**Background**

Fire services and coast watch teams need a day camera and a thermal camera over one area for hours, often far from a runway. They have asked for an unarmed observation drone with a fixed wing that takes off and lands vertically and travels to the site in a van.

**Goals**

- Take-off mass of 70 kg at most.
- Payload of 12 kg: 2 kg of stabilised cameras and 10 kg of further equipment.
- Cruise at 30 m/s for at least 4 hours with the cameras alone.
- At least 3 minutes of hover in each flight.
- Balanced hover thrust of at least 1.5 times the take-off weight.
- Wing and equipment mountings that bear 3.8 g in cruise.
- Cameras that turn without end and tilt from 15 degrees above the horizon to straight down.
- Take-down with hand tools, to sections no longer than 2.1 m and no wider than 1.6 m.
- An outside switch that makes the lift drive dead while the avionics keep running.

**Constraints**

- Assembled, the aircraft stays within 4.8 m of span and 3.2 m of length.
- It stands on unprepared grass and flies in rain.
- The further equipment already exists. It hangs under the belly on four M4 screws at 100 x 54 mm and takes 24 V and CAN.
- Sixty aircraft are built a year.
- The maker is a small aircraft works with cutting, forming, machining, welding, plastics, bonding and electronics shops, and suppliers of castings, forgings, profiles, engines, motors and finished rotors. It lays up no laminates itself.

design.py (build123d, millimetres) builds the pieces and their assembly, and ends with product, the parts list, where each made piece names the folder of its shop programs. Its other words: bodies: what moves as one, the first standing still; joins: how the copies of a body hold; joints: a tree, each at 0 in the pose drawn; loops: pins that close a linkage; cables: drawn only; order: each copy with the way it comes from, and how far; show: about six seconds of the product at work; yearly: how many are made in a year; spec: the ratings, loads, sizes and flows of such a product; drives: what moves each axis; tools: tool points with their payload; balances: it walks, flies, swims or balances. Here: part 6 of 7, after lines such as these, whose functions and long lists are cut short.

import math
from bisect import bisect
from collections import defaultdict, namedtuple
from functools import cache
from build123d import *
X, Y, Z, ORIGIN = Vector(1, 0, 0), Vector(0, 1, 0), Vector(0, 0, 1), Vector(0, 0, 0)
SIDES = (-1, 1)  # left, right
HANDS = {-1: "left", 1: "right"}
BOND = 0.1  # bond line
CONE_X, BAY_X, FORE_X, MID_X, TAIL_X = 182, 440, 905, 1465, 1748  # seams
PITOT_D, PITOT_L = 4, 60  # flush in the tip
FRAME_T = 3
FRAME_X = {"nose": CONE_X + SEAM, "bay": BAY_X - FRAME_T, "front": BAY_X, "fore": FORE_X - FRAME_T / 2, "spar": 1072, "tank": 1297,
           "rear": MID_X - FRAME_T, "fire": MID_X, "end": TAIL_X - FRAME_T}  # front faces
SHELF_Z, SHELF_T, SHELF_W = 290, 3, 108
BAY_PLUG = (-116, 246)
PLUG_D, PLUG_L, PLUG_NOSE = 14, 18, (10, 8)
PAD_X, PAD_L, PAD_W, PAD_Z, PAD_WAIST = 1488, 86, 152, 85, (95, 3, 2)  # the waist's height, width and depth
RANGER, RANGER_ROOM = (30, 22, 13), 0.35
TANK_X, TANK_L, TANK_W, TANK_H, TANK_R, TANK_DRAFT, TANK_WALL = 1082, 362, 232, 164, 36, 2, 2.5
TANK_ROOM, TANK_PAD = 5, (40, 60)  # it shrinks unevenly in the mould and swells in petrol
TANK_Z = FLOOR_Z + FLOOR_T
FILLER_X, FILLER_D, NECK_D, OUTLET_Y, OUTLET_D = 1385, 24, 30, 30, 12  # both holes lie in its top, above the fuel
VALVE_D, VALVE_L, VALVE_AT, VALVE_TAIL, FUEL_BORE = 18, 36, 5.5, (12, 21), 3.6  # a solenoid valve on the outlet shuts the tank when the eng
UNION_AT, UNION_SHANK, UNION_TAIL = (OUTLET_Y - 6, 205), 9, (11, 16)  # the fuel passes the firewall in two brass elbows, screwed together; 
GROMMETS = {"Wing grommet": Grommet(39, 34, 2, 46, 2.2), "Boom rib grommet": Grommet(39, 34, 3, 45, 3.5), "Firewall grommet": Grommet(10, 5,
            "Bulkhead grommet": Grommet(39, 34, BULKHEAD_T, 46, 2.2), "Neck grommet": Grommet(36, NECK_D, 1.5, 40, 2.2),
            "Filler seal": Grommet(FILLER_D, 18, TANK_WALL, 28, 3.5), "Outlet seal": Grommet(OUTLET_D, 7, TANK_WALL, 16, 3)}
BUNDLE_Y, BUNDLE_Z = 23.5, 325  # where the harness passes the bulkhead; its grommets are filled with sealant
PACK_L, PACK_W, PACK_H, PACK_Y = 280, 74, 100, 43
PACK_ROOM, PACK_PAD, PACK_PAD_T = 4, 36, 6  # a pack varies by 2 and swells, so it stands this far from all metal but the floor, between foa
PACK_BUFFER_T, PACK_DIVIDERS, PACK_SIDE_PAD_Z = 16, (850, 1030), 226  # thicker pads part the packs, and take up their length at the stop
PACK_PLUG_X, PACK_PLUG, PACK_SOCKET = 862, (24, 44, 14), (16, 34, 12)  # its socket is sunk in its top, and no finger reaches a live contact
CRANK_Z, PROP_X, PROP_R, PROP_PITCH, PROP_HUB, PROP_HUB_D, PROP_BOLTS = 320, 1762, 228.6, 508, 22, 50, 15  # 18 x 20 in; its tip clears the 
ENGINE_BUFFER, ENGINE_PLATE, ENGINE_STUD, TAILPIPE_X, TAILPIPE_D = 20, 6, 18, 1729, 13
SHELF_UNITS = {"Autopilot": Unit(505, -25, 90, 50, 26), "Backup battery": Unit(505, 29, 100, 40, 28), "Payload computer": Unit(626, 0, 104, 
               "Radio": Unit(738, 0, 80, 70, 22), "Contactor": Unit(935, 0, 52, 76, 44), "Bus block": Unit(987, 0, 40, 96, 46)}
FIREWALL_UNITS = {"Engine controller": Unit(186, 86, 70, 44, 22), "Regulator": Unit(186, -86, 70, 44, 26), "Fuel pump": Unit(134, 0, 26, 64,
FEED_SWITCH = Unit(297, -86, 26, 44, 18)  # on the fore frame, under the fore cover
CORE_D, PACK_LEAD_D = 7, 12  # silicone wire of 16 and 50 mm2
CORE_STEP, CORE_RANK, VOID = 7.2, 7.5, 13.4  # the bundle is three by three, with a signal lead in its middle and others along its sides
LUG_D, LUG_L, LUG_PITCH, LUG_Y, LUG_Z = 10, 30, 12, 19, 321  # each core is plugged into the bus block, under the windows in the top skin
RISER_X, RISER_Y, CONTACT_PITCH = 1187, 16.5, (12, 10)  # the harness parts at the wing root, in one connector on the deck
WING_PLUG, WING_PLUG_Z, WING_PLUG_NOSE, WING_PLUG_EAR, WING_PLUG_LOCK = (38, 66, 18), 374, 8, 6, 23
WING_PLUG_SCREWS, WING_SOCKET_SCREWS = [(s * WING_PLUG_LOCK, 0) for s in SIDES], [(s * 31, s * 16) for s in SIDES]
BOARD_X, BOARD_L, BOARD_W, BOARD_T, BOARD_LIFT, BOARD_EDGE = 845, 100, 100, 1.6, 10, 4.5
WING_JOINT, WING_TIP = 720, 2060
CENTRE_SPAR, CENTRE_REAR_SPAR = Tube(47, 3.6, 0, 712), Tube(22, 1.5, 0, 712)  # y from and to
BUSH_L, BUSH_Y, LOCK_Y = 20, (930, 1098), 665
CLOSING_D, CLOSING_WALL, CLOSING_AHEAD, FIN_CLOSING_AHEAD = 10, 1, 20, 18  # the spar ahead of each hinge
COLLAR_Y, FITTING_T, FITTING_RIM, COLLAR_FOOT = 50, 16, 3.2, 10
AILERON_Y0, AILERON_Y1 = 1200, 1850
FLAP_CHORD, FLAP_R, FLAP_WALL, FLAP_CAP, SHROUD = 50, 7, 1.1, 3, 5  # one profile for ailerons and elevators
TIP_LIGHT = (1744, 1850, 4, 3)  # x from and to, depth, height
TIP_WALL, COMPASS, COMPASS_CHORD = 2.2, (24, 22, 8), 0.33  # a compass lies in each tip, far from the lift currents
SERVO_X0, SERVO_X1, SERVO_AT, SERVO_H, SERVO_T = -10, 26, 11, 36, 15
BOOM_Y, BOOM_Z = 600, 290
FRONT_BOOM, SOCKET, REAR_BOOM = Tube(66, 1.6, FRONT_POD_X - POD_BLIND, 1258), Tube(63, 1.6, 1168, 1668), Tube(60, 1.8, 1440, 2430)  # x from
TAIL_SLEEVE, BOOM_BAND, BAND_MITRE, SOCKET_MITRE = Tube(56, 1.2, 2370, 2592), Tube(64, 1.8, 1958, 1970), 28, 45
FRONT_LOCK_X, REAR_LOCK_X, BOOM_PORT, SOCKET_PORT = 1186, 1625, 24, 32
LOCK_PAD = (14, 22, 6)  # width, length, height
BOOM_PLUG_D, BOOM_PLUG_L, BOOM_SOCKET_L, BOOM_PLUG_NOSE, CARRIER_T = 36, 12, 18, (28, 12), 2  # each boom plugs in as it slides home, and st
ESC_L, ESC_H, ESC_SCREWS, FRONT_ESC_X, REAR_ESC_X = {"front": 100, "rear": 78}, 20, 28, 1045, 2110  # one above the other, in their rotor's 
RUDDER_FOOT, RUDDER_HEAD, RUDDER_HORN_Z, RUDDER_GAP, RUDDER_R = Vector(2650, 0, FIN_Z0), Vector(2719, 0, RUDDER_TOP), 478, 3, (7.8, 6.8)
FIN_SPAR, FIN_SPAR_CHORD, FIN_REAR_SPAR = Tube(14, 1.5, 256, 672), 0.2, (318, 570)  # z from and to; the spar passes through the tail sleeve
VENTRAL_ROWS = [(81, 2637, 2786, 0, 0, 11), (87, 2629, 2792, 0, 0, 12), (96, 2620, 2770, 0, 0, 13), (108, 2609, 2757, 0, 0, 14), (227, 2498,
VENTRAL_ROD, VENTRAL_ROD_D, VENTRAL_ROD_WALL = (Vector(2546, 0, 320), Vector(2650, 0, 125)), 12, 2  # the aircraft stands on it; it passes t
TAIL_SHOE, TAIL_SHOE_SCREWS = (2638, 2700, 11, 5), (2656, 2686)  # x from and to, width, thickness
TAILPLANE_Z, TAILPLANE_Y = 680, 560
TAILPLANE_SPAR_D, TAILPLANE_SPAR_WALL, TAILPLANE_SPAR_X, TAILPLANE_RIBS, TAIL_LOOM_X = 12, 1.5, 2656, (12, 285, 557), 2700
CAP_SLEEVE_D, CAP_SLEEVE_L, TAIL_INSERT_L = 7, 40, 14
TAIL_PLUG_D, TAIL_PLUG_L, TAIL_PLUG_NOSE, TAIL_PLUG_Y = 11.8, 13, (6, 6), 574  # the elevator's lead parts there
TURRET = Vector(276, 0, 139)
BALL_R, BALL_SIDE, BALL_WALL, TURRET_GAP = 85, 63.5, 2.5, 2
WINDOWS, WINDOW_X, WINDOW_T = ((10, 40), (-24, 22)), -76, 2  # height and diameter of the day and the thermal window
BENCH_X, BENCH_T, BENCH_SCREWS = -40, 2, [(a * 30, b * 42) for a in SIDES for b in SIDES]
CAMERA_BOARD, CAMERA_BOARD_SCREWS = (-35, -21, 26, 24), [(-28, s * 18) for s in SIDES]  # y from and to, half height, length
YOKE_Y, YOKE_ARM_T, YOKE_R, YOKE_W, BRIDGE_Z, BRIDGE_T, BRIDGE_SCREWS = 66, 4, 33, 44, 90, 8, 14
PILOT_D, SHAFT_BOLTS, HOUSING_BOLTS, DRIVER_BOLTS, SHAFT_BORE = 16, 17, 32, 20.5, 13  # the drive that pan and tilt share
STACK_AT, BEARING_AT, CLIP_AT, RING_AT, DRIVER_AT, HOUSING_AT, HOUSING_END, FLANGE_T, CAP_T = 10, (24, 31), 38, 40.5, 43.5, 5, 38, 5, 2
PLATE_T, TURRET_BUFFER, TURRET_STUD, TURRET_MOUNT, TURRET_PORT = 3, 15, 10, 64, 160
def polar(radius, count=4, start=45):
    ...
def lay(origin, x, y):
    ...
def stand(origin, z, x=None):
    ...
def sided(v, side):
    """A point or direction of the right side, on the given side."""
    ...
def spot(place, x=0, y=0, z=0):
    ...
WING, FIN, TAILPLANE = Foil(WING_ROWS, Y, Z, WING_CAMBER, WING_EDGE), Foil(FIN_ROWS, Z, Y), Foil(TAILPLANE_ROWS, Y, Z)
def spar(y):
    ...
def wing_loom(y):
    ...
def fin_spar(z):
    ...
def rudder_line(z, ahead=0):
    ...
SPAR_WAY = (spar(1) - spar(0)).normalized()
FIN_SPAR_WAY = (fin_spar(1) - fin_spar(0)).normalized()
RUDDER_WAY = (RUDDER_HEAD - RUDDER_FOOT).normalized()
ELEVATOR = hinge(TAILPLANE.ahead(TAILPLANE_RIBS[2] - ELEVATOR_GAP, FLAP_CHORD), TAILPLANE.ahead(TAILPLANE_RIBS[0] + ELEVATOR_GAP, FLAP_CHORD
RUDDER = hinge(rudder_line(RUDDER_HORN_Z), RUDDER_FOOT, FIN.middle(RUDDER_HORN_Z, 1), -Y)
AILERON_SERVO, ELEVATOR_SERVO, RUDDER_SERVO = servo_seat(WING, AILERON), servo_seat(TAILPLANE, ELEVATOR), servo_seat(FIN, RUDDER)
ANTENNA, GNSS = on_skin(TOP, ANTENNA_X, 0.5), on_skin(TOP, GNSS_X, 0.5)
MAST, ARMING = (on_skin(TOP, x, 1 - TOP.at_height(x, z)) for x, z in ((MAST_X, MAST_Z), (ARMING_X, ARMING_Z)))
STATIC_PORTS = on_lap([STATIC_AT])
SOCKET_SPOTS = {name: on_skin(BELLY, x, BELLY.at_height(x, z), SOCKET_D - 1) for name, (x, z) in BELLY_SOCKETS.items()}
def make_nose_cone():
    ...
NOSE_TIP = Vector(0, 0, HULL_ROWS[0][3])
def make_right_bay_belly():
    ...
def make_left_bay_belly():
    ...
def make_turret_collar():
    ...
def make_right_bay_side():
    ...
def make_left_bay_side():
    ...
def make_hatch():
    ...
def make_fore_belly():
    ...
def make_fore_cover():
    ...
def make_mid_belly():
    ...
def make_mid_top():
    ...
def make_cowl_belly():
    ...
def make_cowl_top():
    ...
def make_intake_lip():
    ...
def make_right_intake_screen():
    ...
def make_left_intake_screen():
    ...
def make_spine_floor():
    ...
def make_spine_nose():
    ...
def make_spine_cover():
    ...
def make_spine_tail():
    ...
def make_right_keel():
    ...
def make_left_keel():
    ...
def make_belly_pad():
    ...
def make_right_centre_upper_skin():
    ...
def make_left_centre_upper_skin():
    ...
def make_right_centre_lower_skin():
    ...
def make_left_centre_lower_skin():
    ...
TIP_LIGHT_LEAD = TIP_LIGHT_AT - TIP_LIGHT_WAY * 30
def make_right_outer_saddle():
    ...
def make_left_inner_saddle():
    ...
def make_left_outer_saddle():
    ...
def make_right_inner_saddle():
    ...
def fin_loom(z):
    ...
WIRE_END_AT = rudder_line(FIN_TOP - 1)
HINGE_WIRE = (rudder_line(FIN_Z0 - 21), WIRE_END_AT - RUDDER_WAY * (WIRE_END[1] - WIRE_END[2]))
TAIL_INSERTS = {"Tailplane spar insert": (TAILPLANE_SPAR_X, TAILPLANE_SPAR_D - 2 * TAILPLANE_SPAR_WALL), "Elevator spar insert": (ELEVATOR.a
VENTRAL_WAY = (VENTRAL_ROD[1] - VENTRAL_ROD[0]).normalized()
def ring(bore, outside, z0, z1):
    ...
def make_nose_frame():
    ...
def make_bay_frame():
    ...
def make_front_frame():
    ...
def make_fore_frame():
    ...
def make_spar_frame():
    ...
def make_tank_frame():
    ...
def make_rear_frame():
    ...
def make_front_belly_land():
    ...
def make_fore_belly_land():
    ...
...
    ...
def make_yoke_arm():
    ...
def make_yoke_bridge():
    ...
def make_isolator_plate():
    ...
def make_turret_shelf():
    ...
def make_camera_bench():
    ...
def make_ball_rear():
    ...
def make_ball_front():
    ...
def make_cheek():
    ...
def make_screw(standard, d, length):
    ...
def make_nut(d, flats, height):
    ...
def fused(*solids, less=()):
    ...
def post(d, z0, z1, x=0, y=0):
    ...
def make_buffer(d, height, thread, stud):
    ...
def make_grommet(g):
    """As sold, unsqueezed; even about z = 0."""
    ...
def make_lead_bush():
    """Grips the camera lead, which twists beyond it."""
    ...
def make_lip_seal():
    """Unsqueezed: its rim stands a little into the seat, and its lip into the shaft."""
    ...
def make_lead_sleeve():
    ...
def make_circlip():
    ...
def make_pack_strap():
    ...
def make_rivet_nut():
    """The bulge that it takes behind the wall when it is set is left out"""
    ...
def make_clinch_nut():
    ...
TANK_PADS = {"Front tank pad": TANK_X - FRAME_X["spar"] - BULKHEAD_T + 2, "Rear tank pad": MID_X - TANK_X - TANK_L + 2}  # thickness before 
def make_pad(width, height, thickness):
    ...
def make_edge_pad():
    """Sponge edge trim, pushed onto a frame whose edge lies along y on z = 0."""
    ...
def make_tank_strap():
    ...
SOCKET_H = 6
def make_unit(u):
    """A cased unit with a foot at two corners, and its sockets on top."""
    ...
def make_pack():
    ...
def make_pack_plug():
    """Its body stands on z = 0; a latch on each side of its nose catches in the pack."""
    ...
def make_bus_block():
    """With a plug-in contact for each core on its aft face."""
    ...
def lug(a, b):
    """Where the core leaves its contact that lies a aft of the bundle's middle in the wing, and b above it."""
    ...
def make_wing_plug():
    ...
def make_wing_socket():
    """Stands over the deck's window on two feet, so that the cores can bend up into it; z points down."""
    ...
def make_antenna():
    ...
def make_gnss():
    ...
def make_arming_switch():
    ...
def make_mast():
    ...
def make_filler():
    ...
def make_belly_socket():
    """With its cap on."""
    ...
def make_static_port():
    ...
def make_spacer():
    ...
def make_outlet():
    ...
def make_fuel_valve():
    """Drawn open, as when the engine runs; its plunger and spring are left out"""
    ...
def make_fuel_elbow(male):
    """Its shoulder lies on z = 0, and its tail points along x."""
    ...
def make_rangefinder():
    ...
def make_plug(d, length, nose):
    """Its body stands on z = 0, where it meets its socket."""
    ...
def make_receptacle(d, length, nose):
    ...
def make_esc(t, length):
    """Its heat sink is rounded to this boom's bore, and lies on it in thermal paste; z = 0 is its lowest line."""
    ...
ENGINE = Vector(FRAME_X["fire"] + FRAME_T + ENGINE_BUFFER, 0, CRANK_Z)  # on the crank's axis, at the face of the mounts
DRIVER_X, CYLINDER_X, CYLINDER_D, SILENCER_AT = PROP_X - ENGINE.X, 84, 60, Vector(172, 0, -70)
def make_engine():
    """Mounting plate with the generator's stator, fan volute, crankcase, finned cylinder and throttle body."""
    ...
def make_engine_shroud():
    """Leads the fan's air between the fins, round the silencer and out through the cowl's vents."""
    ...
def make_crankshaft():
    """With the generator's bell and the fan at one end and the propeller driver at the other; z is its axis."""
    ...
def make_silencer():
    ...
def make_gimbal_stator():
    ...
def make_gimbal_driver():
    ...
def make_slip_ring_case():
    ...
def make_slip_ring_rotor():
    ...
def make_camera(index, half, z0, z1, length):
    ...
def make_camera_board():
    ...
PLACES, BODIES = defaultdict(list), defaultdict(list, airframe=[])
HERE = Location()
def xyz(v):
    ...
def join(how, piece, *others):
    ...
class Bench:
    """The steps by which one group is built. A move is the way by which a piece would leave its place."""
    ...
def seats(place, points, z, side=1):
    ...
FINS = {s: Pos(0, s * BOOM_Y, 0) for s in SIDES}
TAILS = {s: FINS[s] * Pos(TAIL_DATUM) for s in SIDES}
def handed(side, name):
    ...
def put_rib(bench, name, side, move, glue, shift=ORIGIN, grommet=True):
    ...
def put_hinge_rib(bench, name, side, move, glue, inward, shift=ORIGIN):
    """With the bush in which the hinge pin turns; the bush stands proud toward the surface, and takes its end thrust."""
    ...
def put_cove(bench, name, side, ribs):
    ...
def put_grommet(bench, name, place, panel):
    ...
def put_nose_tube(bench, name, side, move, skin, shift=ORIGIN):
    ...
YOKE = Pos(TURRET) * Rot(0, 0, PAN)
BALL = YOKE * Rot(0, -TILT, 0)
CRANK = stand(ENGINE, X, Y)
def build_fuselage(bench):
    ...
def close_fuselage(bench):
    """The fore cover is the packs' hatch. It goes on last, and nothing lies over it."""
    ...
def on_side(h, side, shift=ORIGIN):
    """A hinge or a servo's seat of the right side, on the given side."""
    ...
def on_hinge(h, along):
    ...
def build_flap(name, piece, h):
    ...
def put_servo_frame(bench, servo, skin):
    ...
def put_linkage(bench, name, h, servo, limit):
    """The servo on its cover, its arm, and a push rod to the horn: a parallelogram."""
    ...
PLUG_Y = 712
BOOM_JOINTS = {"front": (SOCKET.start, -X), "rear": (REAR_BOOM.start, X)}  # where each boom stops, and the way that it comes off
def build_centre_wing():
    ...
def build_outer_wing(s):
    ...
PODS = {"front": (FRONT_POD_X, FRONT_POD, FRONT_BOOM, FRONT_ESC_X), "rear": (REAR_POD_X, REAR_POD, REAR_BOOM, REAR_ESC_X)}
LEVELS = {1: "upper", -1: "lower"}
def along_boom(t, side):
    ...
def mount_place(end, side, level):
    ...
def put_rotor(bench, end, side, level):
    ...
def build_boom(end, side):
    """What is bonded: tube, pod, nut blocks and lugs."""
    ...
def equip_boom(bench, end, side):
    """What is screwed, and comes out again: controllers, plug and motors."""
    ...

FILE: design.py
def build_tail_boom(s):
    (bench, boom_copy), fin = build_boom("rear", s), FINS[s]
    bench.put("Boom band", along_boom(BOOM_BAND, s), -X * 580, glue=[boom_copy])
    sleeve = bench.put("Tail sleeve", along_boom(TAIL_SLEEVE, s), X * 80, glue=[boom_copy])
    leg = bench.put("Ventral rod", fin * stand(VENTRAL_ROD[0] + VENTRAL_WAY / 2, VENTRAL_WAY, Y), VENTRAL_WAY * 130, glue=[sleeve])
    front = bench.put("Fin spar", fin * stand(fin_spar(FIN_SPAR.start) + FIN_SPAR_WAY / 2, FIN_SPAR_WAY), FIN_SPAR_WAY * 120, glue=[sleeve])
    root = [bench.put(handed(k, "tail root"), TAILS[s], Y * (50 * k), glue=[sleeve, leg]) for k in SIDES]
    join("glue", *root)
    foot = bench.put("Ventral foot", fin * lay(ORIGIN, X, Z), VENTRAL_WAY * 40, glue=[leg])
    join("glue", *[bench.put(handed(k, "ventral shell"), TAILS[s], Y * (40 * k), glue=[half, leg, foot]) for k, half in zip(SIDES, root)])
    sole = fin * Pos(0, 0, VENTRAL_ROWS[0][0] - TAIL_SHOE[3])
    bench.put("Tail shoe", sole * Pos(0, 0, TAIL_SHOE[3] / 2) * Rot(180, 0, 0), -Z * 20)
    bench.screws("Countersunk screw M3x12", seats(sole, [(x, 0) for x in TAIL_SHOE_SCREWS], 0.25, -1))
    fin_rib = put_rib(bench, "Fin rib", s, FIN_SPAR_WAY * 240, [front], Y * BOOM_Y)
    bench.put("Fin rear spar", fin * stand(rudder_line(FIN_REAR_SPAR[0], FIN_CLOSING_AHEAD) + RUDDER_WAY / 2, RUDDER_WAY), RUDDER_WAY * 420, glue=[*root, fin_rib])
    cap = bench.put(handed(s, "fin cap"), TAILS[s], FIN_SPAR_WAY * 80, glue=[front])
    for x, _ in TAIL_INSERTS.values():
        bench.put("Cap sleeve", stand((x, s * TAILPLANE_SPAR_L / 2, TAILPLANE_Z), Y * s), Y * (-50 * s), glue=[cap])
    pair = [bench.copy(name, stand((TAIL_LOOM_X, s * TAIL_PLUG_Y, TAILPLANE_Z - 1), Y * (k * s))) for name, k in (("Tail socket", 1), ("Tail plug", -1))]
    bench.step(pair, Y * (-40 * s))
    join("glue", pair[0], cap)
    close_fin(bench, s, root[::s], [cap, fin_rib])
    return equip_boom(bench, "rear", s)


def build_tailplane():
    bench, lower = Bench("tailplane"), Bench("tailplane underside")
    start = Vector(0, -TAILPLANE_SPAR_L / 2, TAILPLANE_Z)
    spars = [bench.put("Tailplane spar", stand(start + X * TAILPLANE_SPAR_X, Y)), bench.put("Elevator spar", stand(start + X * (ELEVATOR.at.X - CLOSING_AHEAD), Y), X * 40)]
    skin, ribs = lower.put("Tailplane lower skin"), []
    for s in SIDES:
        ribs += [put_hinge_rib(bench, "Tailplane hinge rib", s, Y * 620, spars, Y, Y * (TAILPLANE_RIBS[0] - TAILPLANE_RIBS[2])), put_rib(bench, "Tailplane rib", s, Y * 620, spars, grommet=False)]
        ribs.append(put_cove(bench, "Elevator cove", s, ribs[-1:]))
        name = f"{HANDS[s]} elevator"
        bench.take(build_flap(name, "Elevator", on_side(ELEVATOR, s)), Y * (620 * s))
        ribs.append(put_hinge_rib(bench, "Tailplane hinge rib", s, Y * 60, spars, -Y))
        put_grommet(bench, "Tail grommet", stand((TAIL_LOOM_X, s * TAILPLANE_RIBS[2], TAILPLANE_Z), Y * s), ribs[-1])
        put_servo_frame(lower, on_side(ELEVATOR_SERVO, s), skin)
    edge = put_nose_tube(lower, "Tailplane nose tube", 1, Z * 30, skin)
    bench.take(lower, -Z * 50)
    join("glue", skin, *ribs)
    bench.put("Tailplane upper skin", HERE, Z * 40, glue=[*ribs, edge])
    for s in SIDES:
        put_linkage(bench, f"{HANDS[s]} elevator", on_side(ELEVATOR, s), on_side(ELEVATOR_SERVO, s), 25)
        for (name, (x, _)), spar_copy in zip(TAIL_INSERTS.items(), spars):
            bench.put(name, stand((x, s * TAILPLANE_SPAR_L / 2, TAILPLANE_Z), -Y * s), Y * (20 * s), glue=[spar_copy])
    return bench


def close_fin(bench, s, root, holders):
    name = f"{HANDS[s]} rudder"
    h, servo, inboard = on_side(RUDDER, s, Y * BOOM_Y), on_side(RUDDER_SERVO, s, Y * BOOM_Y), Y * (-50 * s)
    surface, inner = Bench(name, name), Bench(f"{HANDS[s]} fin inner side")
    shells = [surface.put(handed(k, "rudder shell"), TAILS[s], Y * (30 * k)) for k in SIDES]
    join("glue", *shells)
    surface.put("Rudder horn", on_hinge(h, FLAP_CAP / 2), -h.aft * 40, glue=shells)
    pin = Bench(f"{HANDS[s]} hinge wire")
    wire = pin.put("Hinge wire", FINS[s] * stand(HINGE_WIRE[1] - RUDDER_WAY * (HINGE_WIRE_L + BOND), RUDDER_WAY))
    pin.put("Wire end", FINS[s] * stand(WIRE_END_AT, RUDDER_WAY), RUDDER_WAY * 15, glue=[wire])
    skin = inner.put(handed(s, "fin inner skin"), FINS[s])
    put_servo_frame(inner, servo, skin)
    edge = put_nose_tube(inner, "Fin nose tube", s, -inboard, skin, Y * BOOM_Y)
    bench.take(inner, inboard * 0.54, -Z * 12, inboard)
    join("glue", skin, root[0], *holders)
    bench.put(handed(s, "fin outer skin"), FINS[s], -inboard, glue=[root[1], *holders, edge])
    bench.take(surface, h.aft * 11, X * 100)
    bench.take(pin, RUDDER_WAY * 400)
    put_linkage(bench, name, h, servo, 25)


def build_aircraft():
    bench = Bench("aircraft")
    build_fuselage(bench)
    bench.take(build_centre_wing(), Z * 140)
    bench.screws("Cap screw M6x20", [(p + Z * COLLAR_FOOT, Z) for p in WING_BOLTS], travel=130)
    plug = Pos(RISER_X, 0, WING_PLUG_Z)
    bench.put("Wing plug", plug, Z * 110)
    bench.screws("Button screw M3x12", seats(plug, WING_PLUG_SCREWS, WING_PLUG_EAR), travel=110)
    close_fuselage(bench)
    for s in SIDES:
        bench.take(equip_boom(build_boom("front", s)[0], "front", s), -X * 260)
        bench.put("Lock pad", lay((FRONT_LOCK_X, s * BOOM_Y, BOOM_Z), Y, Z), -Z * 20)
        bench.screws("Button screw M4x16", seats(FINS[s], [(FRONT_LOCK_X, 0)], BOOM_Z - FRONT_BOOM.d / 2 - LOCK_PAD[2], -1))
        bench.take(build_tail_boom(s), X * 300)
        bench.screws("Button screw M4x10", [((REAR_LOCK_X, s * BOOM_Y, BOOM_Z + k * SOCKET.d / 2), Z * k) for k in SIDES], travel=20)
    bench.take(build_tailplane(), Z * 60)
    for s in SIDES:
        bench.screws("Cap screw M4x50", [((x, s * (TAILPLANE_SPAR_L / 2 + CAP_SLEEVE_L), TAILPLANE_Z), Y * s) for x, _ in TAIL_INSERTS.values()], travel=70)
        bench.take(build_outer_wing(s), sided(SPAR_WAY, s) * 400)
        bench.screws("Cap screw M4x12", [(sided(spar(LOCK_Y) - SPAR_UP * (CENTRE_SPAR.d / 2), s), sided(-SPAR_UP, s))])
        for end in PODS:
            for level in LEVELS:
                put_rotor(bench, end, s, level)
    hub = CRANK * Pos(0, 0, DRIVER_X + PROP_HUB)
    bench.put("Propeller", hub * Rot(180, 0, 0), X * 50, body="pusher")
    bench.screws("Cap screw M5x30", seats(hub, polar(PROP_BOLTS), 0), "pusher")
    bench.put("Spinner", hub, X * 30, body="pusher")
    bench.screws("Cap screw M5x30", seats(hub, [(0, 0)], SPINNER_SEAT), "pusher", 60)
    return bench


# ---------------------------------------------------------------- Wiring and hoses
# A signal harness is drawn as one round lead. Ties, and the edge strip in the ports of skins and tubes, are left out
# The fuel hoses are NBR. Their clips, and the couplings of the pitot and static hoses behind the nose bay, are left out
BOARD_PLUGS = {"regulator": (27, -44), "left tail": (44, -30), "left wing": (44, -15), "bus": (44, 0), "right wing": (44, 15), "right tail": (44, 30), "engine": (27, 44), "coil": (8, 36),
               "payload": (-9, 31), "radio": (-27, 44), "backup": (-43, 22), "computer": (-44, 4), "autopilot": (-44, -20), "turret": (-27, -44), "arming": (-8, -44)}
BOARD_TOP = SHELF_Z + SHELF_T + BOARD_LIFT + BOARD_T
LANE_Z, SIDE_LANE = 347, 52.5  # leads pass over the units, and beside them
POLES = {1: "red", -1: "black"}


def run(d, corners, body="airframe"):
    """Points and directions along these corners, each rounded to 3.3 diameters."""
    corners = [Vector(p) for p in corners]
    ways = [(b - a).normalized() for a, b in zip(corners, corners[1:])]
    points = [(corners[0], ways[0])]
    for corner, a, b in zip(corners[1:], ways, ways[1:]):
        reach = max(3.3 * d * math.tan(math.radians(a.get_angle(b)) / 2), d / 2)
        points += [(corner - a * reach, a), (corner + b * reach, b)]
    points.append((corners[-1], ways[-1]))
    kept = [p for p, q in zip(points, points[1:]) if (q[0] - p[0]).dot(p[1]) > 0.5] + points[-1:]
    return [[body, xyz(p), xyz(v)] for p, v in kept]


def cable(d, *corners, colour="black", body="airframe", sheath="silicone"):
    return {"d": d, "finish": f"{colour} {sheath}", "through": run(d, corners, body)}


def from_board(name, z=LANE_Z):
    x, y = BOARD_PLUGS[name]
    return [Vector(BOARD_X + x, y, BOARD_TOP), Vector(BOARD_X + x, y, z)]


def socket_of(name, side, along=0):
    u = SHELF_UNITS[name]
    return Vector(u.x + along, u.y + side * u.width / 4, SHELF_Z + SHELF_T + u.height + SOCKET_H)


def down_to(point, z):
    return [Vector(point.X, point.Y, z), point]


def contact(a, b, z):
    """In the wing's connector, for the lead that lies a aft of the bundle's middle and b above it."""
    return Vector(RISER_X + a * CONTACT_PITCH[0] / CORE_RANK, max(RISER_Y - b * CONTACT_PITCH[1] / CORE_STEP, 2.2), z)


def to_wing_socket(a, b, d):
    """From the bus block through the bulkhead and up through the deck; a signal lead starts between the cores' contacts."""
    start, y, z = lug(a, b), BUNDLE_Y + 1 - b, BUNDLE_Z - a
    start, end = Vector(start.X, max(start.Y, 2.2), start.Z), contact(a, b, WING_PLUG_Z - WING_PLUG[2])
    return [start - X * (LUG_L if d < CORE_D else 0), start + X * 5, (FRAME_X["spar"] - 7, y, z), (FRAME_X["spar"] + 18, y, z), (1135, end.Y, z), (end.X, end.Y, z), end]


def into_wing(a, b):
    """From the wing's plug out along the wing."""
    return [contact(a, b, WING_PLUG_Z + WING_PLUG[2]), contact(a, b, wing_loom(RISER_Y).Z + b), wing_loom(COLLAR_Y + 20) + Vector(a, 0, b)]


def into_boom(a, b, z, end):
    """On from there, down through the saddle and along the socket to that boom's connector."""
    x, (joint_x, outward) = wing_loom(BOOM_Y).X + a, BOOM_JOINTS[end]
    return [*into_wing(a, b), wing_loom(BOOM_Y + b + 5) + Vector(a, 0, b + 1), (x, BOOM_Y + b, z), (joint_x - outward.X * BOOM_SOCKET_L, BOOM_Y + b, z)]


def beside(servo, along, d, shift=ORIGIN):
    return servo.at + shift + servo.aft * (SERVO_X0 - d / 2) + servo.along * along


def boom_cables(end, lead):
    """From a boom's plug to its two controllers, and from each of them through the pod to its motor."""
    (pod_x, _, t, x), (joint_x, outward) = PODS[end], BOOM_JOINTS[end]
    on, face, out = outward.X, t.d / 2 - t.wall - ESC_H, []
    for level in LEVELS:
        def at(x, y, z):
            return Vector(x, BOOM_Y + y, BOOM_Z + level * z)
        for d, y, z, rise, colour in ((CORE_D, 5, 9, 6, POLES[1]), (CORE_D, -5, 9, 6, POLES[-1]), (3, 13, 5, 4, "white")):
            out.append(lead(d, at(joint_x + on * BOOM_PLUG_L, y, z), at(x - on * ESC_L[end] / 2, y, face + rise), colour=colour))
        for d, y, rise, past, colour in ((CORE_D, 3.6, 9.8, -0.3, "yellow"), (CORE_D, -3.6, 9.8, -0.3, "blue"), (CORE_D, 0, 3.5, 6, "black"), (3, 6, 3.5, 5.8, "white")):
            motor = mount_place(end, 1, level).position + Vector(on * past, y, 0)
            out.append(lead(d, at(x + on * ESC_L[end] / 2, y, face + rise), at(pod_x + on * past, y, face + rise), motor + Z * level, colour=colour))
    return out


def side_cables(s):
    def lead(d, *corners, colour="black"):
        return cable(d, *(sided(Vector(p), s) for p in corners), colour=colour)

    terminal_x, terminal_z, fin = PACK_PLUG_X + PACK_PLUG[0] / 2, TANK_Z + PACK_H + PACK_PLUG[2] / 2, Y * BOOM_Y
    contactor, bus, under = SHELF_UNITS["Contactor"], SHELF_UNITS["Bus block"], SHELF_Z + SHELF_T
    out = [lead(PACK_LEAD_D, (terminal_x, 29, terminal_z), (contactor.x, 29, terminal_z), (contactor.x, 29, under), colour=POLES[1]),
           lead(PACK_LEAD_D, (terminal_x, 45, terminal_z), (bus.x, 45, terminal_z), (bus.x, 33, under), colour=POLES[-1]),
           lead(PACK_LEAD_D, (contactor.x + contactor.length / 2, 8, 310), (bus.x - bus.length / 2, 8, 310), colour=POLES[1])]
    for end, aft in zip(PODS, SIDES):
        for k, (rank, row) in enumerate(((aft, -aft), (aft, 0), (aft, aft), (0, aft))):
            a, b = rank * CORE_RANK, row * CORE_STEP
            out += [lead(CORE_D, *corners, colour=POLES[(-1) ** k]) for corners in (to_wing_socket(a, b, CORE_D), into_boom(a, b, BOOM_Z + (abs(rank) - 0.5) * CORE_RANK, end))]
        out += boom_cables(end, lead)
    for name, y in (("right wing", 16), ("right tail", 22)):
        out.append(lead(4, *from_board(name), (contactor.x - 10, y, LANE_Z), (contactor.x + 18, y, LANE_Z), (bus.x - 14, y + 4, socket_of("Bus block", 1).Z - 3)))
    sockets = [(x - outward.X * BOOM_SOCKET_L, BOOM_Y, BOOM_Z - 12) for x, outward in BOOM_JOINTS.values()]
    tail = [(REAR_BOOM.start + BOOM_PLUG_L, BOOM_Y, BOOM_Z), (TAIL_SLEEVE.start, BOOM_Y, BOOM_Z), (2460, BOOM_Y + 15, BOOM_Z - 4), (2572, BOOM_Y + 15, BOOM_Z - 4),
            fin + fin_loom(313) + X * 1.5, fin + fin_loom(400), beside(RUDDER_SERVO, 35, 4, fin)]
    wing = [*into_wing(CORE_RANK / 2, VOID), wing_loom(BOOM_Y + 10) + Z * (VOID + 1), wing_loom(670), wing_loom(PLUG_Y) - SPAR_WAY * PLUG_L]
    plug, turn, compass = wing_loom(PLUG_Y) + SPAR_WAY * PLUG_L, Vector(TAIL_LOOM_X, 0, TAILPLANE_Z), WING.middle(WING_TIP, COMPASS_CHORD)
    out += [lead(5, *to_wing_socket(0, 0, 5), colour="white"), lead(4, *to_wing_socket(CORE_RANK / 2, VOID, 4))]
    return [*out, lead(5, *into_boom(0, 0, BOOM_Z - CORE_RANK / 2, "rear"), colour="white"), lead(3, *sockets, colour="white"), lead(4, *tail), lead(4, *wing),
            lead(3, beside(RUDDER_SERVO, 24, 3, fin), *(fin + p for p in (fin_loom(RUDDER_HORN_Z + 6), fin_loom(RUDDER_HORN_Z + 45), turn - Vector(6, 0, 45), turn)),
                 (TAIL_LOOM_X, TAIL_PLUG_Y + TAIL_PLUG_L, turn.Z)),
            lead(3, (TAIL_LOOM_X, TAIL_PLUG_Y - TAIL_PLUG_L, turn.Z), (TAIL_LOOM_X, ELEVATOR.at.Y - SERVO_AT, turn.Z)),
            lead(4, plug + X * 1.7, wing_loom(AILERON_Y0 + 45) + X * 1.7, beside(AILERON_SERVO, 40, 4)),
            lead(3, plug - X * 2.2, wing_loom(AILERON_Y0 + 40) - X * 2.2, wing_loom(AILERON_Y0 + 85), wing_loom(WING_TIP + 16), compass + Vector(COMPASS[0] / 2, 16, 0)),
            lead(2, compass + Vector(8, COMPASS[1], 0), TIP_LIGHT_LEAD - Y * 24, TIP_LIGHT_LEAD - Y * (TIP_LIGHT[2] / 2))]


def over_tank(side, k):
    """Through the bulkhead, then over the tank."""
    lane, y, lift = side * (BUNDLE_Y + VOID), FIREWALL_PORTS[side, k][0], 3.2 * k
    return [(FRAME_X["spar"] - 8, lane + side, BUNDLE_Z + lift), (FRAME_X["spar"] + 20, lane, BUNDLE_Z + lift), (1260, y, 331 + lift), (1320, y, 331 + lift)]


def through_firewall(side, k):
    """By its own grommet, and down the aft face to the unit on that side."""
    (y, z), lane, unit = FIREWALL_PORTS[side, k], side * (88 + 3.2 * k), FIREWALL_UNITS["Regulator"]
    return [(1430, y, z), (1487, y, z), (1484, lane, z - 3), (1477, lane, 300), (1477, lane, unit.x + unit.length / 2)]


VALVE_MOUTH = Vector(FILLER_X + VALVE_TAIL[1], OUTLET_Y, TANK_Z + TANK_H + VALVE_AT + VALVE_TAIL[0])

def feed_cables():
    """The regulator's feed: from its fuse on the contactor's pack side and from the packs' minus to the feed switch, and on from there in two cores."""
    contactor, bus, u = SHELF_UNITS["Contactor"], SHELF_UNITS["Bus block"], FEED_SWITCH
    face, lane = FRAME_X["fore"] - u.height - SOCKET_H, -SIDE_LANE

    def from_switch(y, z, x, height):
        return [(face, u.y + y, u.x + z), (x, u.y + y, u.x + z), (x, lane, height)]
    return [cable(3.5, *from_switch(14, -3, 866, 310), (contactor.x, lane, 310), (contactor.x, -contactor.width / 2, 310), colour=POLES[1]),
            cable(3.5, *from_switch(8, -3, 861, 315), (bus.x - 50, lane, 315), (bus.x - 28, lane - 9, 315), (bus.x, lane - 9, 315), (bus.x, -bus.width / 2, 315), colour=POLES[-1]),
            cable(5, *from_switch(-8, 3, 855, BUNDLE_Z - 3), (1015, lane, BUNDLE_Z - 3), *over_tank(-1, -1), *through_firewall(-1, -1), colour="red"),
            cable(3, ARMING.at - ARMING.normal * 16 + X * 3, ARMING.at - ARMING.normal * 26 + X * 3, (745, -58, 310), (775, u.y - 13, u.x + 5), (face, u.y - 13, u.x))]


def engine_cables():
    ecu, regulator, pump = FIREWALL_UNITS.values()
    face, top, cylinder = FRAME_X["fire"] + FRAME_T, ecu.x + ecu.length / 2, ENGINE.X + CYLINDER_X
    outlet, union, floor = Vector(FILLER_X, OUTLET_Y, TANK_Z + TANK_H), Vector(FRAME_X["fire"], *UNION_AT), TANK_Z + TANK_WALL + 2.6
    off, reach = UNION_TAIL
    link = [Vector(face + u.height + SOCKET_H, u.y - s * u.width / 4, u.x - 14) for s, u in zip(SIDES, (regulator, ecu))]

    def hose(d, *corners):
        return cable(d, *corners, colour="yellow", sheath="rubber")
    return [
        cable(5, *from_board("regulator", BUNDLE_Z + 4), (950, -SIDE_LANE, BUNDLE_Z + 4), (1015, -SIDE_LANE, BUNDLE_Z + 4), *over_tank(-1, 1), *through_firewall(-1, 1), colour="red"),
        cable(6, (ENGINE.X + 3, -80, 275), (ENGINE.X + 3, regulator.y - 22, 275), (ENGINE.X, regulator.y - 4, top), colour="yellow"),
        cable(5, *from_board("engine", BUNDLE_Z - 3), (950, SIDE_LANE, BUNDLE_Z - 3), (1015, SIDE_LANE, BUNDLE_Z - 3), *over_tank(1, -1), *through_firewall(1, -1)),
        cable(5, outlet + Vector(VALVE_D / 2, 0, VALVE_AT + VALVE_L - 6), *through_firewall(1, 1)),
        cable(5, (face + ecu.height + SOCKET_H, 75, 180), (1530, 75, 176), (cylinder, 45, 170), (cylinder, 8, 170), colour="red"),
        cable(4, (face + ecu.height + SOCKET_H, 97, 200), (1545, 92, 200), (cylinder, 76, 250), (cylinder, 76, 288)),
        cable(3, link[0], link[0] + X * 12, (link[0].X + 12, link[1].Y, link[1].Z), link[1], colour="white"),  # the regulator's CAN, under the shroud
        cable(3, (1478, 75, top - ecu.length), (1478, 75, pump.x + 7), (1478, pump.width / 2, pump.x + 7)),
        cable(3, (PAD_X + 6, 0, PAD_Z + RANGER[2] - 2), (PAD_X + 6, 0, 114), (PAD_X + 6, 60, 120), (1486, 88, 138), (1486, 88, top - ecu.length)),
        hose(5, outlet - Z * 10, (FILLER_X, OUTLET_Y, floor), (TANK_X + TANK_L / 2, 0, floor)),  # pick-up
        hose(7, VALVE_MOUTH, (union.X - off, union.Y, VALVE_MOUTH.Z), union + Vector(-off, 0, reach)),
        hose(7, (face + off, union.Y, union.Z - reach), (face + off, union.Y, pump.x + pump.length / 2)),
        hose(5, (face + pump.height + SOCKET_H, 16, pump.x), (1515, 16, pump.x), (1545, 64, 156), (1590, 64, 205), (1582, 57, 299)),
        cable(2.5, (FILLER_X - NECK_D / 2, 0, 365), (FRAME_X["tank"] + FRAME_T, 0, 365), colour="green")]  # earths the filler


def socket_cables():
    """Each charging pole, and the payload's supply, from its socket in the belly."""
    charge, payload = (p.at - p.normal * 16 for p in SOCKET_SPOTS.values())
    under = SHELF_Z + SHELF_T
    out = [cable(3.5, charge + X * (2 * k), (charge.X + 2 * k, 100, charge.Z + 3), (x + lean, 100, 278), (x, 6, 278), (x, 6, under), colour=POLES[-k])
           for k, x, lean in zip(SIDES, (SHELF_UNITS["Contactor"].x + 11, SHELF_UNITS["Bus block"].x + 5), (0, 12))]
    up = from_board("payload", 333)
    return [*out, cable(4, *up, (up[1].X, 59, 333), (up[1].X, 59, 276), (870, 112, 268), (1000, 114, 240), (payload.X, 98, 225), (payload.X, 98, payload.Z + 3), payload)]


def fuselage_cables():
    plug, plug_x, autopilot = Vector(0, *BAY_PLUG), BAY_X + PLUG_L, SHELF_UNITS["Autopilot"]
    contactor, bus = SHELF_UNITS["Contactor"], SHELF_UNITS["Bus block"]
    inlet = Vector(autopilot.x - autopilot.length / 2, autopilot.y, 305)
    static = [cable(4, p.at - p.normal * 12, (p.at.X, s * 70, p.at.Z), (p.at.X, s * 70, 275), (p.at.X, inlet.Y + 9 * s, inlet.Z + 7), inlet + Vector(0, 9 * s, 7), colour="white")
              for s, p in zip(SIDES, STATIC_PORTS)]
    return [
        cable(3, *from_board("coil", 320), (896, 36, 320), (contactor.x - contactor.length / 2, 31, 320)),
        cable(3, *from_board("bus", 350), (bus.x, 0, 350), (bus.x, 0, socket_of("Bus block", 1).Z - SOCKET_H)),
        cable(3, *from_board("arming", 335), (770, -45, 335), ARMING.at - ARMING.normal * 34, ARMING.at - ARMING.normal * 16),
        cable(3, ARMING.at - ARMING.normal * 16 - X * 3, ARMING.at - ARMING.normal * 34 - X * 3, (690, -30, 343), *down_to(socket_of("Backup battery", -1, -10), 343)),
        cable(4, *from_board("autopilot", 347), *down_to(socket_of("Autopilot", -1, 10), 347)),
        cable(5, *from_board("backup", 348), *down_to(socket_of("Backup battery", 1, 10), 348)),
        cable(4, *from_board("computer", 355), *down_to(socket_of("Payload computer", 1, 10), 355)),
        cable(3, *from_board("radio", 338), *down_to(socket_of("Radio", 1, 10), 338)),
        cable(4, (SHELF_UNITS["Payload computer"].x + 52, 0, 305), (SHELF_UNITS["Radio"].x - 40, 0, 305), colour="blue"),
        cable(3, *down_to(socket_of("Radio", 1, -10), 337)[::-1], *down_to(socket_of("Autopilot", -1, -10), 337), colour="blue"),  # commands and telemetry
        cable(3, *down_to(socket_of("Radio", -1, -10), 341)[::-1], *down_to(ANTENNA.at - Z * 10, 341)),
        cable(3, (720, -35, 302), (720, -60, 302), MAST.at - MAST.normal * 30, MAST.at - MAST.normal * 10),
        cable(3, *down_to(GNSS.at - Z * 10, 352)[::-1], *down_to(socket_of("Autopilot", 1, 10), 352)),
        cable(4, *from_board("turret", 325), (780, -50, 325), (690, -50, 310), (620, -108, 295), plug + X * 520, plug + X * plug_x),
        cable(3, (600, -42, 310), (600, -62, 310), (560, -106, 272), plug + Vector(500, 0, 4), plug + Vector(plug_x, 0, 4), colour="blue"),
        cable(4, NOSE_TIP + X * PITOT_L, NOSE_TIP + X * 110, (183, 40, 270), (330, 40, 285), inlet - X * 60, inlet, colour="white"), *static,
        cable(4, plug + X * (BAY_X - PLUG_L), plug + X * 395, (355, -60, 305), *down_to(TURRET + Z * (BRIDGE_Z + BRIDGE_T + DRIVER_AT + BOARD_T + 18), 325)),
        cable(3, plug + Vector(BAY_X - PLUG_L, 4, 0), plug + Vector(392, 4, 0), (345, -50, 284), TURRET + Vector(20, -10, BRIDGE_Z + BRIDGE_T + DRIVER_AT + 3))]


def turret_cables():
    def within(place, *corners):
        return [spot(place, *p) for p in corners]

    outside, under = -YOKE_Y - YOKE_ARM_T - 3.5, (BALL_R + BRIDGE_Z) / 2
    trunk = cable(3, *within(YOKE, (0, 0, BRIDGE_Z + BRIDGE_T + 30), (0, 0, under), (0, outside, under), (0, outside, 0), (0, -56, 0)), body="yoke")
    back, y = BENCH_X + BENCH_T + CAMERA_BOARD[3], sum(CAMERA_BOARD[:2]) / 2
    trunk["through"] += run(3, within(BALL, (0, -42, 0), (0, y, 0), (back, y, 0)), "ball")  # twists along the tilt axis
    drives = {"airframe": Pos(TURRET + Z * (BRIDGE_Z + BRIDGE_T)), "ball": BALL * stand((0, YOKE_Y, 0), -Y, X)}
    return [trunk,
            cable(2.5, *within(BALL, (back, y, 18), (-2, y, 18), (-2, -18, 18)), body="ball"),
            cable(2.5, *within(BALL, (back, y, -22), (-5, y, -22), (-5, -17, -22)), body="ball"),
            cable(2.5, *within(BALL, (back, y, -10), (14, y, -18), (14, YOKE_Y - DRIVER_AT - BOARD_T, -18)), body="ball"),
            *[cable(3, *within(place, (0, DRIVER_BOLTS, DRIVER_AT + BOARD_T), (0, DRIVER_BOLTS, STACK_AT + 11)), body=body) for body, place in drives.items()]]


AIRCRAFT = build_aircraft()

if __name__ == "__main__":
    assembly = Compound(children=[
        PLACES["Front frame"][0] * make_front_frame(),  # Front frame-1
        *[place * piece for piece in [make_lower_longeron()] for place in PLACES["Lower longeron"]],  # Lower longeron
        PLACES["Keel beam"][0] * make_keel_beam(),  # Keel beam-1
        PLACES["Floor"][0] * make_floor(),  # Floor-1
        *[place * piece for piece in [make_upper_longeron()] for place in PLACES["Upper longeron"]],  # Upper longeron
        PLACES["Fore frame"][0] * make_fore_frame(),  # Fore frame-1
        PLACES["Avionics shelf"][0] * make_avionics_shelf(),  # Avionics shelf-1
        PLACES["Autopilot"][0] * make_unit(SHELF_UNITS["Autopilot"]),  # Autopilot-1
        PLACES["Backup battery"][0] * make_unit(SHELF_UNITS["Backup battery"]),  # Backup battery-1
        PLACES["Payload computer"][0] * make_unit(SHELF_UNITS["Payload computer"]),  # Payload computer-1
        PLACES["Radio"][0] * make_unit(SHELF_UNITS["Radio"]),  # Radio-1
        PLACES["Contactor"][0] * make_unit(SHELF_UNITS["Contactor"]),  # Contactor-1
        PLACES["Bus block"][0] * make_bus_block(),  # Bus block-1
        PLACES["Feed switch"][0] * make_unit(FEED_SWITCH),  # Feed switch-1
        *[place * piece for piece in [make_nut(3, 5.5, BOARD_LIFT)] for place in PLACES["Standoff"]],  # Standoff
        *[place * piece for piece in [make_screw("ISO7380", 3, 6)] for place in PLACES["Button screw M3x6"]],  # Button screw M3x6
        *[place * piece for piece in [make_screw("ISO7380", 3, 8)] for place in PLACES["Button screw M3x8"]],  # Button screw M3x8
        PLACES["Power board"][0] * make_power_board(),  # Power board-1
        PLACES["Spar frame"][0] * make_spar_frame(),  # Spar frame-1
        *[place * piece for piece in [make_grommet(GROMMETS["Bulkhead grommet"])] for place in PLACES["Bulkhead grommet"]],  # Bulkhead grommet
        PLACES["Front tank pad"][0] * make_pad(*TANK_PAD, TANK_PADS["Front tank pad"]),  # Front tank pad-1
        PLACES["Fore brace"][0] * make_fore_brace(),  # Fore brace-1
        *[place * piece for piece in [make_mid_brace()] for place in PLACES["Mid brace"]],  # Mid brace
        *[place * piece for piece in [make_rivet_nut()] for place in PLACES["Rivet nut"]],  # Rivet nut
        PLACES["Tank floor"][0] * make_tank_floor(),  # Tank floor-1
        PLACES["Wing deck"][0] * make_wing_deck(),  # Wing deck-1
        PLACES["Wing socket"][0] * make_wing_socket(),  # Wing socket-1
        PLACES["Wing plug"][0] * make_wing_plug(),  # Wing plug-1
        *[place * piece for piece in [make_spacer()] for place in PLACES["Spacer"]],  # Spacer
        *[place * piece for piece in [make_deck_pad()] for place in PLACES["Deck pad"]],  # Deck pad
        *[place * piece for piece in [make_screw("ISO10642", 5, 35)] for place in PLACES["Countersunk screw M5x35"]],  # Countersunk screw M5x35
        PLACES["Tank frame"][0] * make_tank_frame(),  # Tank frame-1
        *[place * piece for piece in [make_payload_rail()] for place in PLACES["Payload rail"]],  # Payload rail
        PLACES["Rear frame"][0] * make_rear_frame(),  # Rear frame-1
        *[place * piece for piece in [make_clinch_nut()] for place in PLACES["Clinch nut"]],  # Clinch nut
        PLACES["Front belly land"][0] * make_front_belly_land(),  # Front belly land-1
        PLACES["Fore belly land"][0] * make_fore_belly_land(),  # Fore belly land-1
        PLACES["Mid belly land"][0] * make_mid_belly_land(),  # Mid belly land-1
        PLACES["Rear belly land"][0] * make_rear_belly_land(),  # Rear belly land-1
        PLACES["Mid top land"][0] * make_mid_top_land(),  # Mid top land-1
        PLACES["Rear top land"][0] * make_rear_top_land(),  # Rear top land-1
        PLACES["Fuel tank"][0] * make_fuel_tank(),  # Fuel tank-1
        PLACES["Outlet seal"][0] * make_grommet(GROMMETS["Outlet seal"]),  # Outlet seal-1
        PLACES["Filler seal"][0] * make_grommet(GROMMETS["Filler seal"]),  # Filler seal-1
        PLACES["Fuel outlet"][0] * make_outlet(),  # Fuel outlet-1
        PLACES["Fuel valve"][0] * make_fuel_valve(),  # Fuel valve-1
        *[place * piece for piece in [make_tank_strap()] for place in PLACES["Tank strap"]],  # Tank strap
        *[place * piece for piece in [make_receptacle(PLUG_D, PLUG_L, PLUG_NOSE)] for place in PLACES["Socket"]],  # Socket
        PLACES["Bay frame"][0] * make_bay_frame(),  # Bay frame-1
        PLACES["Turret shelf"][0] * make_turret_shelf(),  # Turret shelf-1
        PLACES["Nose frame"][0] * make_nose_frame(),  # Nose frame-1
        *[place * piece for piece in [make_plug(PLUG_D, PLUG_L, PLUG_NOSE)] for place in PLACES["Plug"]],  # Plug
        *[place * piece for piece in [make_buffer(15, TURRET_BUFFER, 4, TURRET_STUD)] for place in PLACES["Turret buffer"]],  # Turret buffer
        *[place * piece for piece in [make_nut(4, 7, 5)] for place in PLACES["Lock nut M4"]],  # Lock nut M4
        PLACES["Isolator plate"][0] * make_isolator_plate(),  # Isolator plate-1
        PLACES["Nose cone"][0] * make_nose_cone(),  # Nose cone-1
        PLACES["Pitot tube"][0] * ring(2, PITOT_D, 0, PITOT_L),  # Pitot tube-1
        *[place * piece for piece in [make_screw("TAPPING", 2.9, 9.5)] for place in PLACES["Tapping screw 2.9x9.5"]],  # Tapping screw 2.9x9.5
        PLACES["Left bay belly"][0] * make_left_bay_belly(),  # Left bay belly-1
        PLACES["Right bay belly"][0] * make_right_bay_belly(),  # Right bay belly-1
        PLACES["Turret collar"][0] * make_turret_collar(),  # Turret collar-1
        PLACES["Left bay side"][0] * make_left_bay_side(),  # Left bay side-1
        PLACES["Right bay side"][0] * make_right_bay_side(),  # Right bay side-1
        *[place * piece for piece in [make_static_port()] for place in PLACES["Static port"]],  # Static port
        *[place * piece for piece in [make_anchor()] for place in PLACES["Anchor"]],  # Anchor
        PLACES["Ball front"][0] * make_ball_front(),  # Ball front-1
        PLACES["Day window"][0] * fused(post(WINDOWS[0][1], 0, WINDOW_T)),  # Day window-1
        PLACES["Thermal window"][0] * fused(post(WINDOWS[1][1], 0, WINDOW_T)),  # Thermal window-1
        PLACES["Camera bench"][0] * make_camera_bench(),  # Camera bench-1
        PLACES["Day camera"][0] * make_camera(0, 18, -10, 36, 66),  # Day camera-1
        PLACES["Thermal camera"][0] * make_camera(1, 17, -35, -13, 36),  # Thermal camera-1
        PLACES["Camera board"][0] * make_camera_board(),  # Camera board-1
        *[place * piece for piece in [make_gimbal_housing()] for place in PLACES["Gimbal housing"]],  # Gimbal housing
        *[place * piece for piece in [ring(24.34, 32, 0, 7)] for place in PLACES["Bearing outer ring"]],  # Bearing outer ring
        *[place * piece for piece in [ring(20, 23.8, 0, 7)] for place in PLACES["Bearing inner ring"]],  # Bearing inner ring
        *[place * piece for piece in [make_gimbal_stator()] for place in PLACES["Gimbal stator"]],  # Gimbal stator
        *[place * piece for piece in [make_lip_seal()] for place in PLACES["Lip seal"]],  # Lip seal
        *[place * piece for piece in [make_gimbal_shaft()] for place in PLACES["Gimbal shaft"]],  # Gimbal shaft
        *[place * piece for piece in [ring(26, 34.4, 0, 8)] for place in PLACES["Gimbal rotor"]],  # Gimbal rotor
        *[place * piece for piece in [make_circlip()] for place in PLACES["Circlip"]],  # Circlip
        *[place * piece for piece in [make_bearing_cap()] for place in PLACES["Bearing cap"]],  # Bearing cap
        *[place * piece for piece in [make_lead_sleeve()] for place in PLACES["Lead sleeve"]],  # Lead sleeve
        *[place * piece for piece in [ring(20.06, 28, 0, 2)] for place in PLACES["Encoder ring"]],  # Encoder ring
        *[place * piece for piece in [make_gimbal_driver()] for place in PLACES["Gimbal driver"]],  # Gimbal driver
        *[place * piece for piece in [make_screw("ISO4762", 2.5, 12)] for place in PLACES["Cap screw M2.5x12"]],  # Cap screw M2.5x12
        PLACES["Idler hub"][0] * make_idler_hub(),  # Idler hub-1
        PLACES["Idler stub"][0] * make_idler_stub(),  # Idler stub-1
        PLACES["Dryer"][0] * fused(post(SHAFT_BORE - BOND, -2, 30)),  # Dryer-1
        PLACES["Lead bush"][0] * make_lead_bush(),  # Lead bush-1
        PLACES["Ball rear"][0] * make_ball_rear(),  # Ball rear-1
        *[place * piece for piece in [make_yoke_arm()] for place in PLACES["Yoke arm"]],  # Yoke arm
        PLACES["Slip ring case"][0] * make_slip_ring_case(),  # Slip ring case-1
        PLACES["Slip ring rotor"][0] * make_slip_ring_rotor(),  # Slip ring rotor-1
        PLACES["Yoke bridge"][0] * make_yoke_bridge(),  # Yoke bridge-1
        *[place * piece for piece in [make_screw("ISO7380", 3, 12)] for place in PLACES["Button screw M3x12"]],  # Button screw M3x12
        *[place * piece for piece in [make_screw("ISO7380", 3, 10)] for place in PLACES["Button screw M3x10"]],  # Button screw M3x10
        *[place * piece for piece in [make_cheek()] for place in PLACES["Cheek"]],  # Cheek
        *[place * piece for piece in [make_screw("ISO4762", 3, 8)] for place in PLACES["Cap screw M3x8"]],  # Cap screw M3x8
        *[place * piece for piece in [make_screw("ISO4762", 5, 16)] for place in PLACES["Cap screw M5x16"]],  # Cap screw M5x16
        *[place * piece for piece in [make_nut(5, 8, 6.2)] for place in PLACES["Lock nut M5"]],  # Lock nut M5
        PLACES["Fore belly"][0] * make_fore_belly(),  # Fore belly-1
        PLACES["Mid belly"][0] * make_mid_belly(),  # Mid belly-1
        PLACES["Charge socket"][0] * make_belly_socket(),  # Charge socket-1
        *[place * piece for piece in [make_nut(12, 18, 6)] for place in PLACES["Thin nut M12"]],  # Thin nut M12
        PLACES["Payload socket"][0] * make_belly_socket(),  # Payload socket-1
        PLACES["Left keel"][0] * make_left_keel(),  # Left keel-1
        PLACES["Right keel"][0] * make_right_keel(),  # Right keel-1
        PLACES["Shoe"][0] * make_shoe(),  # Shoe-1
        *[place * piece for piece in [make_screw("ISO10642", 3, 12)] for place in PLACES["Countersunk screw M3x12"]],  # Countersunk screw M3x12
        *[place * piece for piece in [make_nut_plate()] for place in PLACES["Nut plate"]],  # Nut plate
        PLACES["Mid top"][0] * make_mid_top(),  # Mid top-1
        PLACES["Neck grommet"][0] * make_grommet(GROMMETS["Neck grommet"]),  # Neck grommet-1
        PLACES["Filler"][0] * make_filler(),  # Filler-1
        PLACES["Firewall"][0] * make_firewall(),  # Firewall-1
        PLACES["Fuel union"][0] * make_fuel_elbow(True),  # Fuel union-1
        PLACES["Fuel elbow"][0] * make_fuel_elbow(False),  # Fuel elbow-1
        *[place * piece for piece in [make_grommet(GROMMETS["Firewall grommet"])] for place in PLACES["Firewall grommet"]],  # Firewall grommet
        PLACES["Engine controller"][0] * make_unit(FIREWALL_UNITS["Engine controller"]),  # Engine controller-1
        PLACES["Regulator"][0] * make_unit(FIREWALL_UNITS["Regulator"]),  # Regulator-1
        PLACES["Fuel pump"][0] * make_unit(FIREWALL_UNITS["Fuel pump"]),  # Fuel pump-1
        *[place * piece for piece in [make_buffer(25, ENGINE_BUFFER, 6, ENGINE_STUD)] for place in PLACES["Engine buffer"]],  # Engine buffer
        *[place * piece for piece in [make_nut(6, 10, 7)] for place in PLACES["Lock nut M6"]],  # Lock nut M6
        PLACES["Rear tank pad"][0] * make_pad(*TANK_PAD, TANK_PADS["Rear tank pad"]),  # Rear tank pad-1
        PLACES["Engine"][0] * make_engine(),  # Engine-1
        PLACES["Crankshaft"][0] * make_crankshaft(),  # Crankshaft-1
        PLACES["Silencer"][0] * make_silencer(),  # Silencer-1
        PLACES["Engine shroud"][0] * make_engine_shroud(),  # Engine shroud-1
        *[place * piece for piece in [make_screw("ISO7380", 5, 10)] for place in PLACES["Button screw M5x10"]],  # Button screw M5x10
        PLACES["Cowl belly"][0] * make_cowl_belly(),  # Cowl belly-1
        PLACES["Belly pad"][0] * make_belly_pad(),  # Belly pad-1
        PLACES["Rangefinder"][0] * make_rangefinder(),  # Rangefinder-1
        PLACES["End plate"][0] * make_end_plate(),  # End plate-1
        PLACES["Centre spar"][0] * make_centre_spar(),  # Centre spar-1
        PLACES["Centre rear spar"][0] * make_centre_rear_spar(),  # Centre rear spar-1
        *[place * piece for piece in [make_main_collar()] for place in PLACES["Main collar"]],  # Main collar
        *[place * piece for piece in [make_rear_collar()] for place in PLACES["Rear collar"]],  # Rear collar
        *[place * piece for piece in [make_root_rib()] for place in PLACES["Root rib"]],  # Root rib
        *[place * piece for piece in [make_grommet(GROMMETS["Wing grommet"])] for place in PLACES["Wing grommet"]],  # Wing grommet
        *[place * piece for piece in [make_centre_rib()] for place in PLACES["Centre rib"]],  # Centre rib
        *[place * piece for piece in [make_boom_rib()] for place in PLACES["Boom rib"]],  # Boom rib
        *[place * piece for piece in [make_grommet(GROMMETS["Boom rib grommet"])] for place in PLACES["Boom rib grommet"]],  # Boom rib grommet
        PLACES["Left rear pylon"][0] * make_left_rear_pylon(),  # Left rear pylon-1
        PLACES["Right rear pylon"][0] * make_right_rear_pylon(),  # Right rear pylon-1
        PLACES["Left main pylon"][0] * make_left_main_pylon(),  # Left main pylon-1
        PLACES["Right main pylon"][0] * make_right_main_pylon(),  # Right main pylon-1
        *[place * piece for piece in [make_joint_rib()] for place in PLACES["Joint rib"]],  # Joint rib
        *[place * piece for piece in [make_pin_bush()] for place in PLACES["Pin bush"]],  # Pin bush
        *[place * piece for piece in [make_centre_stringer()] for place in PLACES["Centre stringer"]],  # Centre stringer
        PLACES["Left centre lower skin"][0] * make_left_centre_lower_skin(),  # Left centre lower skin-1
        *[place * piece for piece in [make_centre_nose_tube()] for place in PLACES["Centre nose tube"]],  # Centre nose tube
        PLACES["Left centre upper skin"][0] * make_left_centre_upper_skin(),  # Left centre upper skin-1
        PLACES["Left inner saddle"][0] * make_left_inner_saddle(),  # Left inner saddle-1
        PLACES["Left outer saddle"][0] * make_left_outer_saddle(),  # Left outer saddle-1
        *[place * piece for piece in [make_boom_socket()] for place in PLACES["Boom socket"]],  # Boom socket
        *[place * piece for piece in [make_boom_cradle()] for place in PLACES["Boom cradle"]],  # Boom cradle
        *[place * piece for piece in [make_boom_ring()] for place in PLACES["Boom ring"]],  # Boom ring
        *[place * piece for piece in [make_boom_nut_block()] for place in PLACES["Boom nut block"]],  # Boom nut block
        *[place * piece for piece in [make_receptacle(BOOM_PLUG_D, BOOM_SOCKET_L, BOOM_PLUG_NOSE)] for place in PLACES["Boom plug socket"]],  # Boom plug socket
        *[place * piece for piece in [make_socket_carrier()] for place in PLACES["Socket carrier"]],  # Socket carrier
        *[place * piece for piece in [make_screw("ISO4762", 6, 25)] for place in PLACES["Cap screw M6x25"]],  # Cap screw M6x25
        *[place * piece for piece in [make_screw("ISO4762", 6, 20)] for place in PLACES["Cap screw M6x20"]],  # Cap screw M6x20
        PLACES["Right centre lower skin"][0] * make_right_centre_lower_skin(),  # Right centre lower skin-1
        PLACES["Right centre upper skin"][0] * make_right_centre_upper_skin(),  # Right centre upper skin-1
        PLACES["Right inner saddle"][0] * make_right_inner_saddle(),  # Right inner saddle-1
        PLACES["Right outer saddle"][0] * make_right_outer_saddle(),  # Right outer saddle-1
        *[place * piece for piece in [make_pack()] for place in PLACES["Lift battery"]],  # Lift battery
        *[place * piece for piece in [make_edge_pad()] for place in PLACES["Pack edge pad"]],  # Pack edge pad
        *[place * piece for piece in [make_pad(PACK_PAD, PACK_PAD, PACK_BUFFER_T)] for place in PLACES["Pack buffer"]],  # Pack buffer
        *[place * piece for piece in [make_pad(PACK_PAD, PACK_PAD, PACK_PAD_T)] for place in PLACES["Pack pad"]],  # Pack pad
        *[place * piece for piece in [make_pack_plug()] for place in PLACES["Pack plug"]],  # Pack plug
        PLACES["Pack stop"][0] * make_pack_stop(),  # Pack stop-1
        PLACES["Door brace"][0] * make_door_brace(),  # Door brace-1
        *[place * piece for piece in [make_screw("ISO7380", 5, 12)] for place in PLACES["Button screw M5x12"]],  # Button screw M5x12
        PLACES["Battery strap"][0] * make_pack_strap(),  # Battery strap-1
        PLACES["Fore cover"][0] * make_fore_cover(),  # Fore cover-1
        PLACES["Antenna"][0] * make_antenna(),  # Antenna-1
        *[place * piece for piece in [make_nut(8, 13, 4)] for place in PLACES["Thin nut M8"]],  # Thin nut M8
        PLACES["Satellite antenna"][0] * make_gnss(),  # Satellite antenna-1
        PLACES["Mast antenna"][0] * make_mast(),  # Mast antenna-1
        PLACES["Arming switch"][0] * make_arming_switch(),  # Arming switch-1
        PLACES["Hatch"][0] * make_hatch(),  # Hatch-1
        PLACES["Spine floor"][0] * make_spine_floor(),  # Spine floor-1
        PLACES["Front former"][0] * make_front_former(),  # Front former-1
        PLACES["Rear former"][0] * make_rear_former(),  # Rear former-1
        PLACES["Spine nose"][0] * make_spine_nose(),  # Spine nose-1
        PLACES["Left intake screen"][0] * make_left_intake_screen(),  # Left intake screen-1
        PLACES["Right intake screen"][0] * make_right_intake_screen(),  # Right intake screen-1
        PLACES["Lip former"][0] * make_lip_former(),  # Lip former-1
        PLACES["Intake lip"][0] * make_intake_lip(),  # Intake lip-1
        PLACES["Cowl top"][0] * make_cowl_top(),  # Cowl top-1
        PLACES["Spine wall"][0] * make_spine_wall(),  # Spine wall-1
        PLACES["Spine end"][0] * make_spine_end(),  # Spine end-1

        PLACES["Spine tail"][0] * make_spine_tail(),  # Spine tail-1
        PLACES["Spine cover"][0] * make_spine_cover(),  # Spine cover-1
        PLACES["Left front boom"][0] * make_left_front_boom(),  # Left front boom-1
        PLACES["Right front boom"][0] * make_right_front_boom(),  # Right front boom-1
        *[place * piece for piece in [make_esc(FRONT_BOOM, ESC_L["front"])] for place in PLACES["Front motor controller"]],  # Front motor controller
        *[place * piece for piece in [make_front_pod()] for place in PLACES["Front pod"]],  # Front pod
        *[place * piece for piece in [make_carrier_lug()] for place in PLACES["Carrier lug"]],  # Carrier lug
        *[place * piece for piece in [make_pod_plate()] for place in PLACES["Pod plate"]],  # Pod plate
        *[place * piece for piece in [make_screw("ISO7380", 4, 25)] for place in PLACES["Button screw M4x25"]],  # Button screw M4x25
        *[place * piece for piece in [make_plug(BOOM_PLUG_D, BOOM_PLUG_L, BOOM_PLUG_NOSE)] for place in PLACES["Boom plug"]],  # Boom plug
        *[place * piece for piece in [make_front_plug_carrier()] for place in PLACES["Front plug carrier"]],  # Front plug carrier
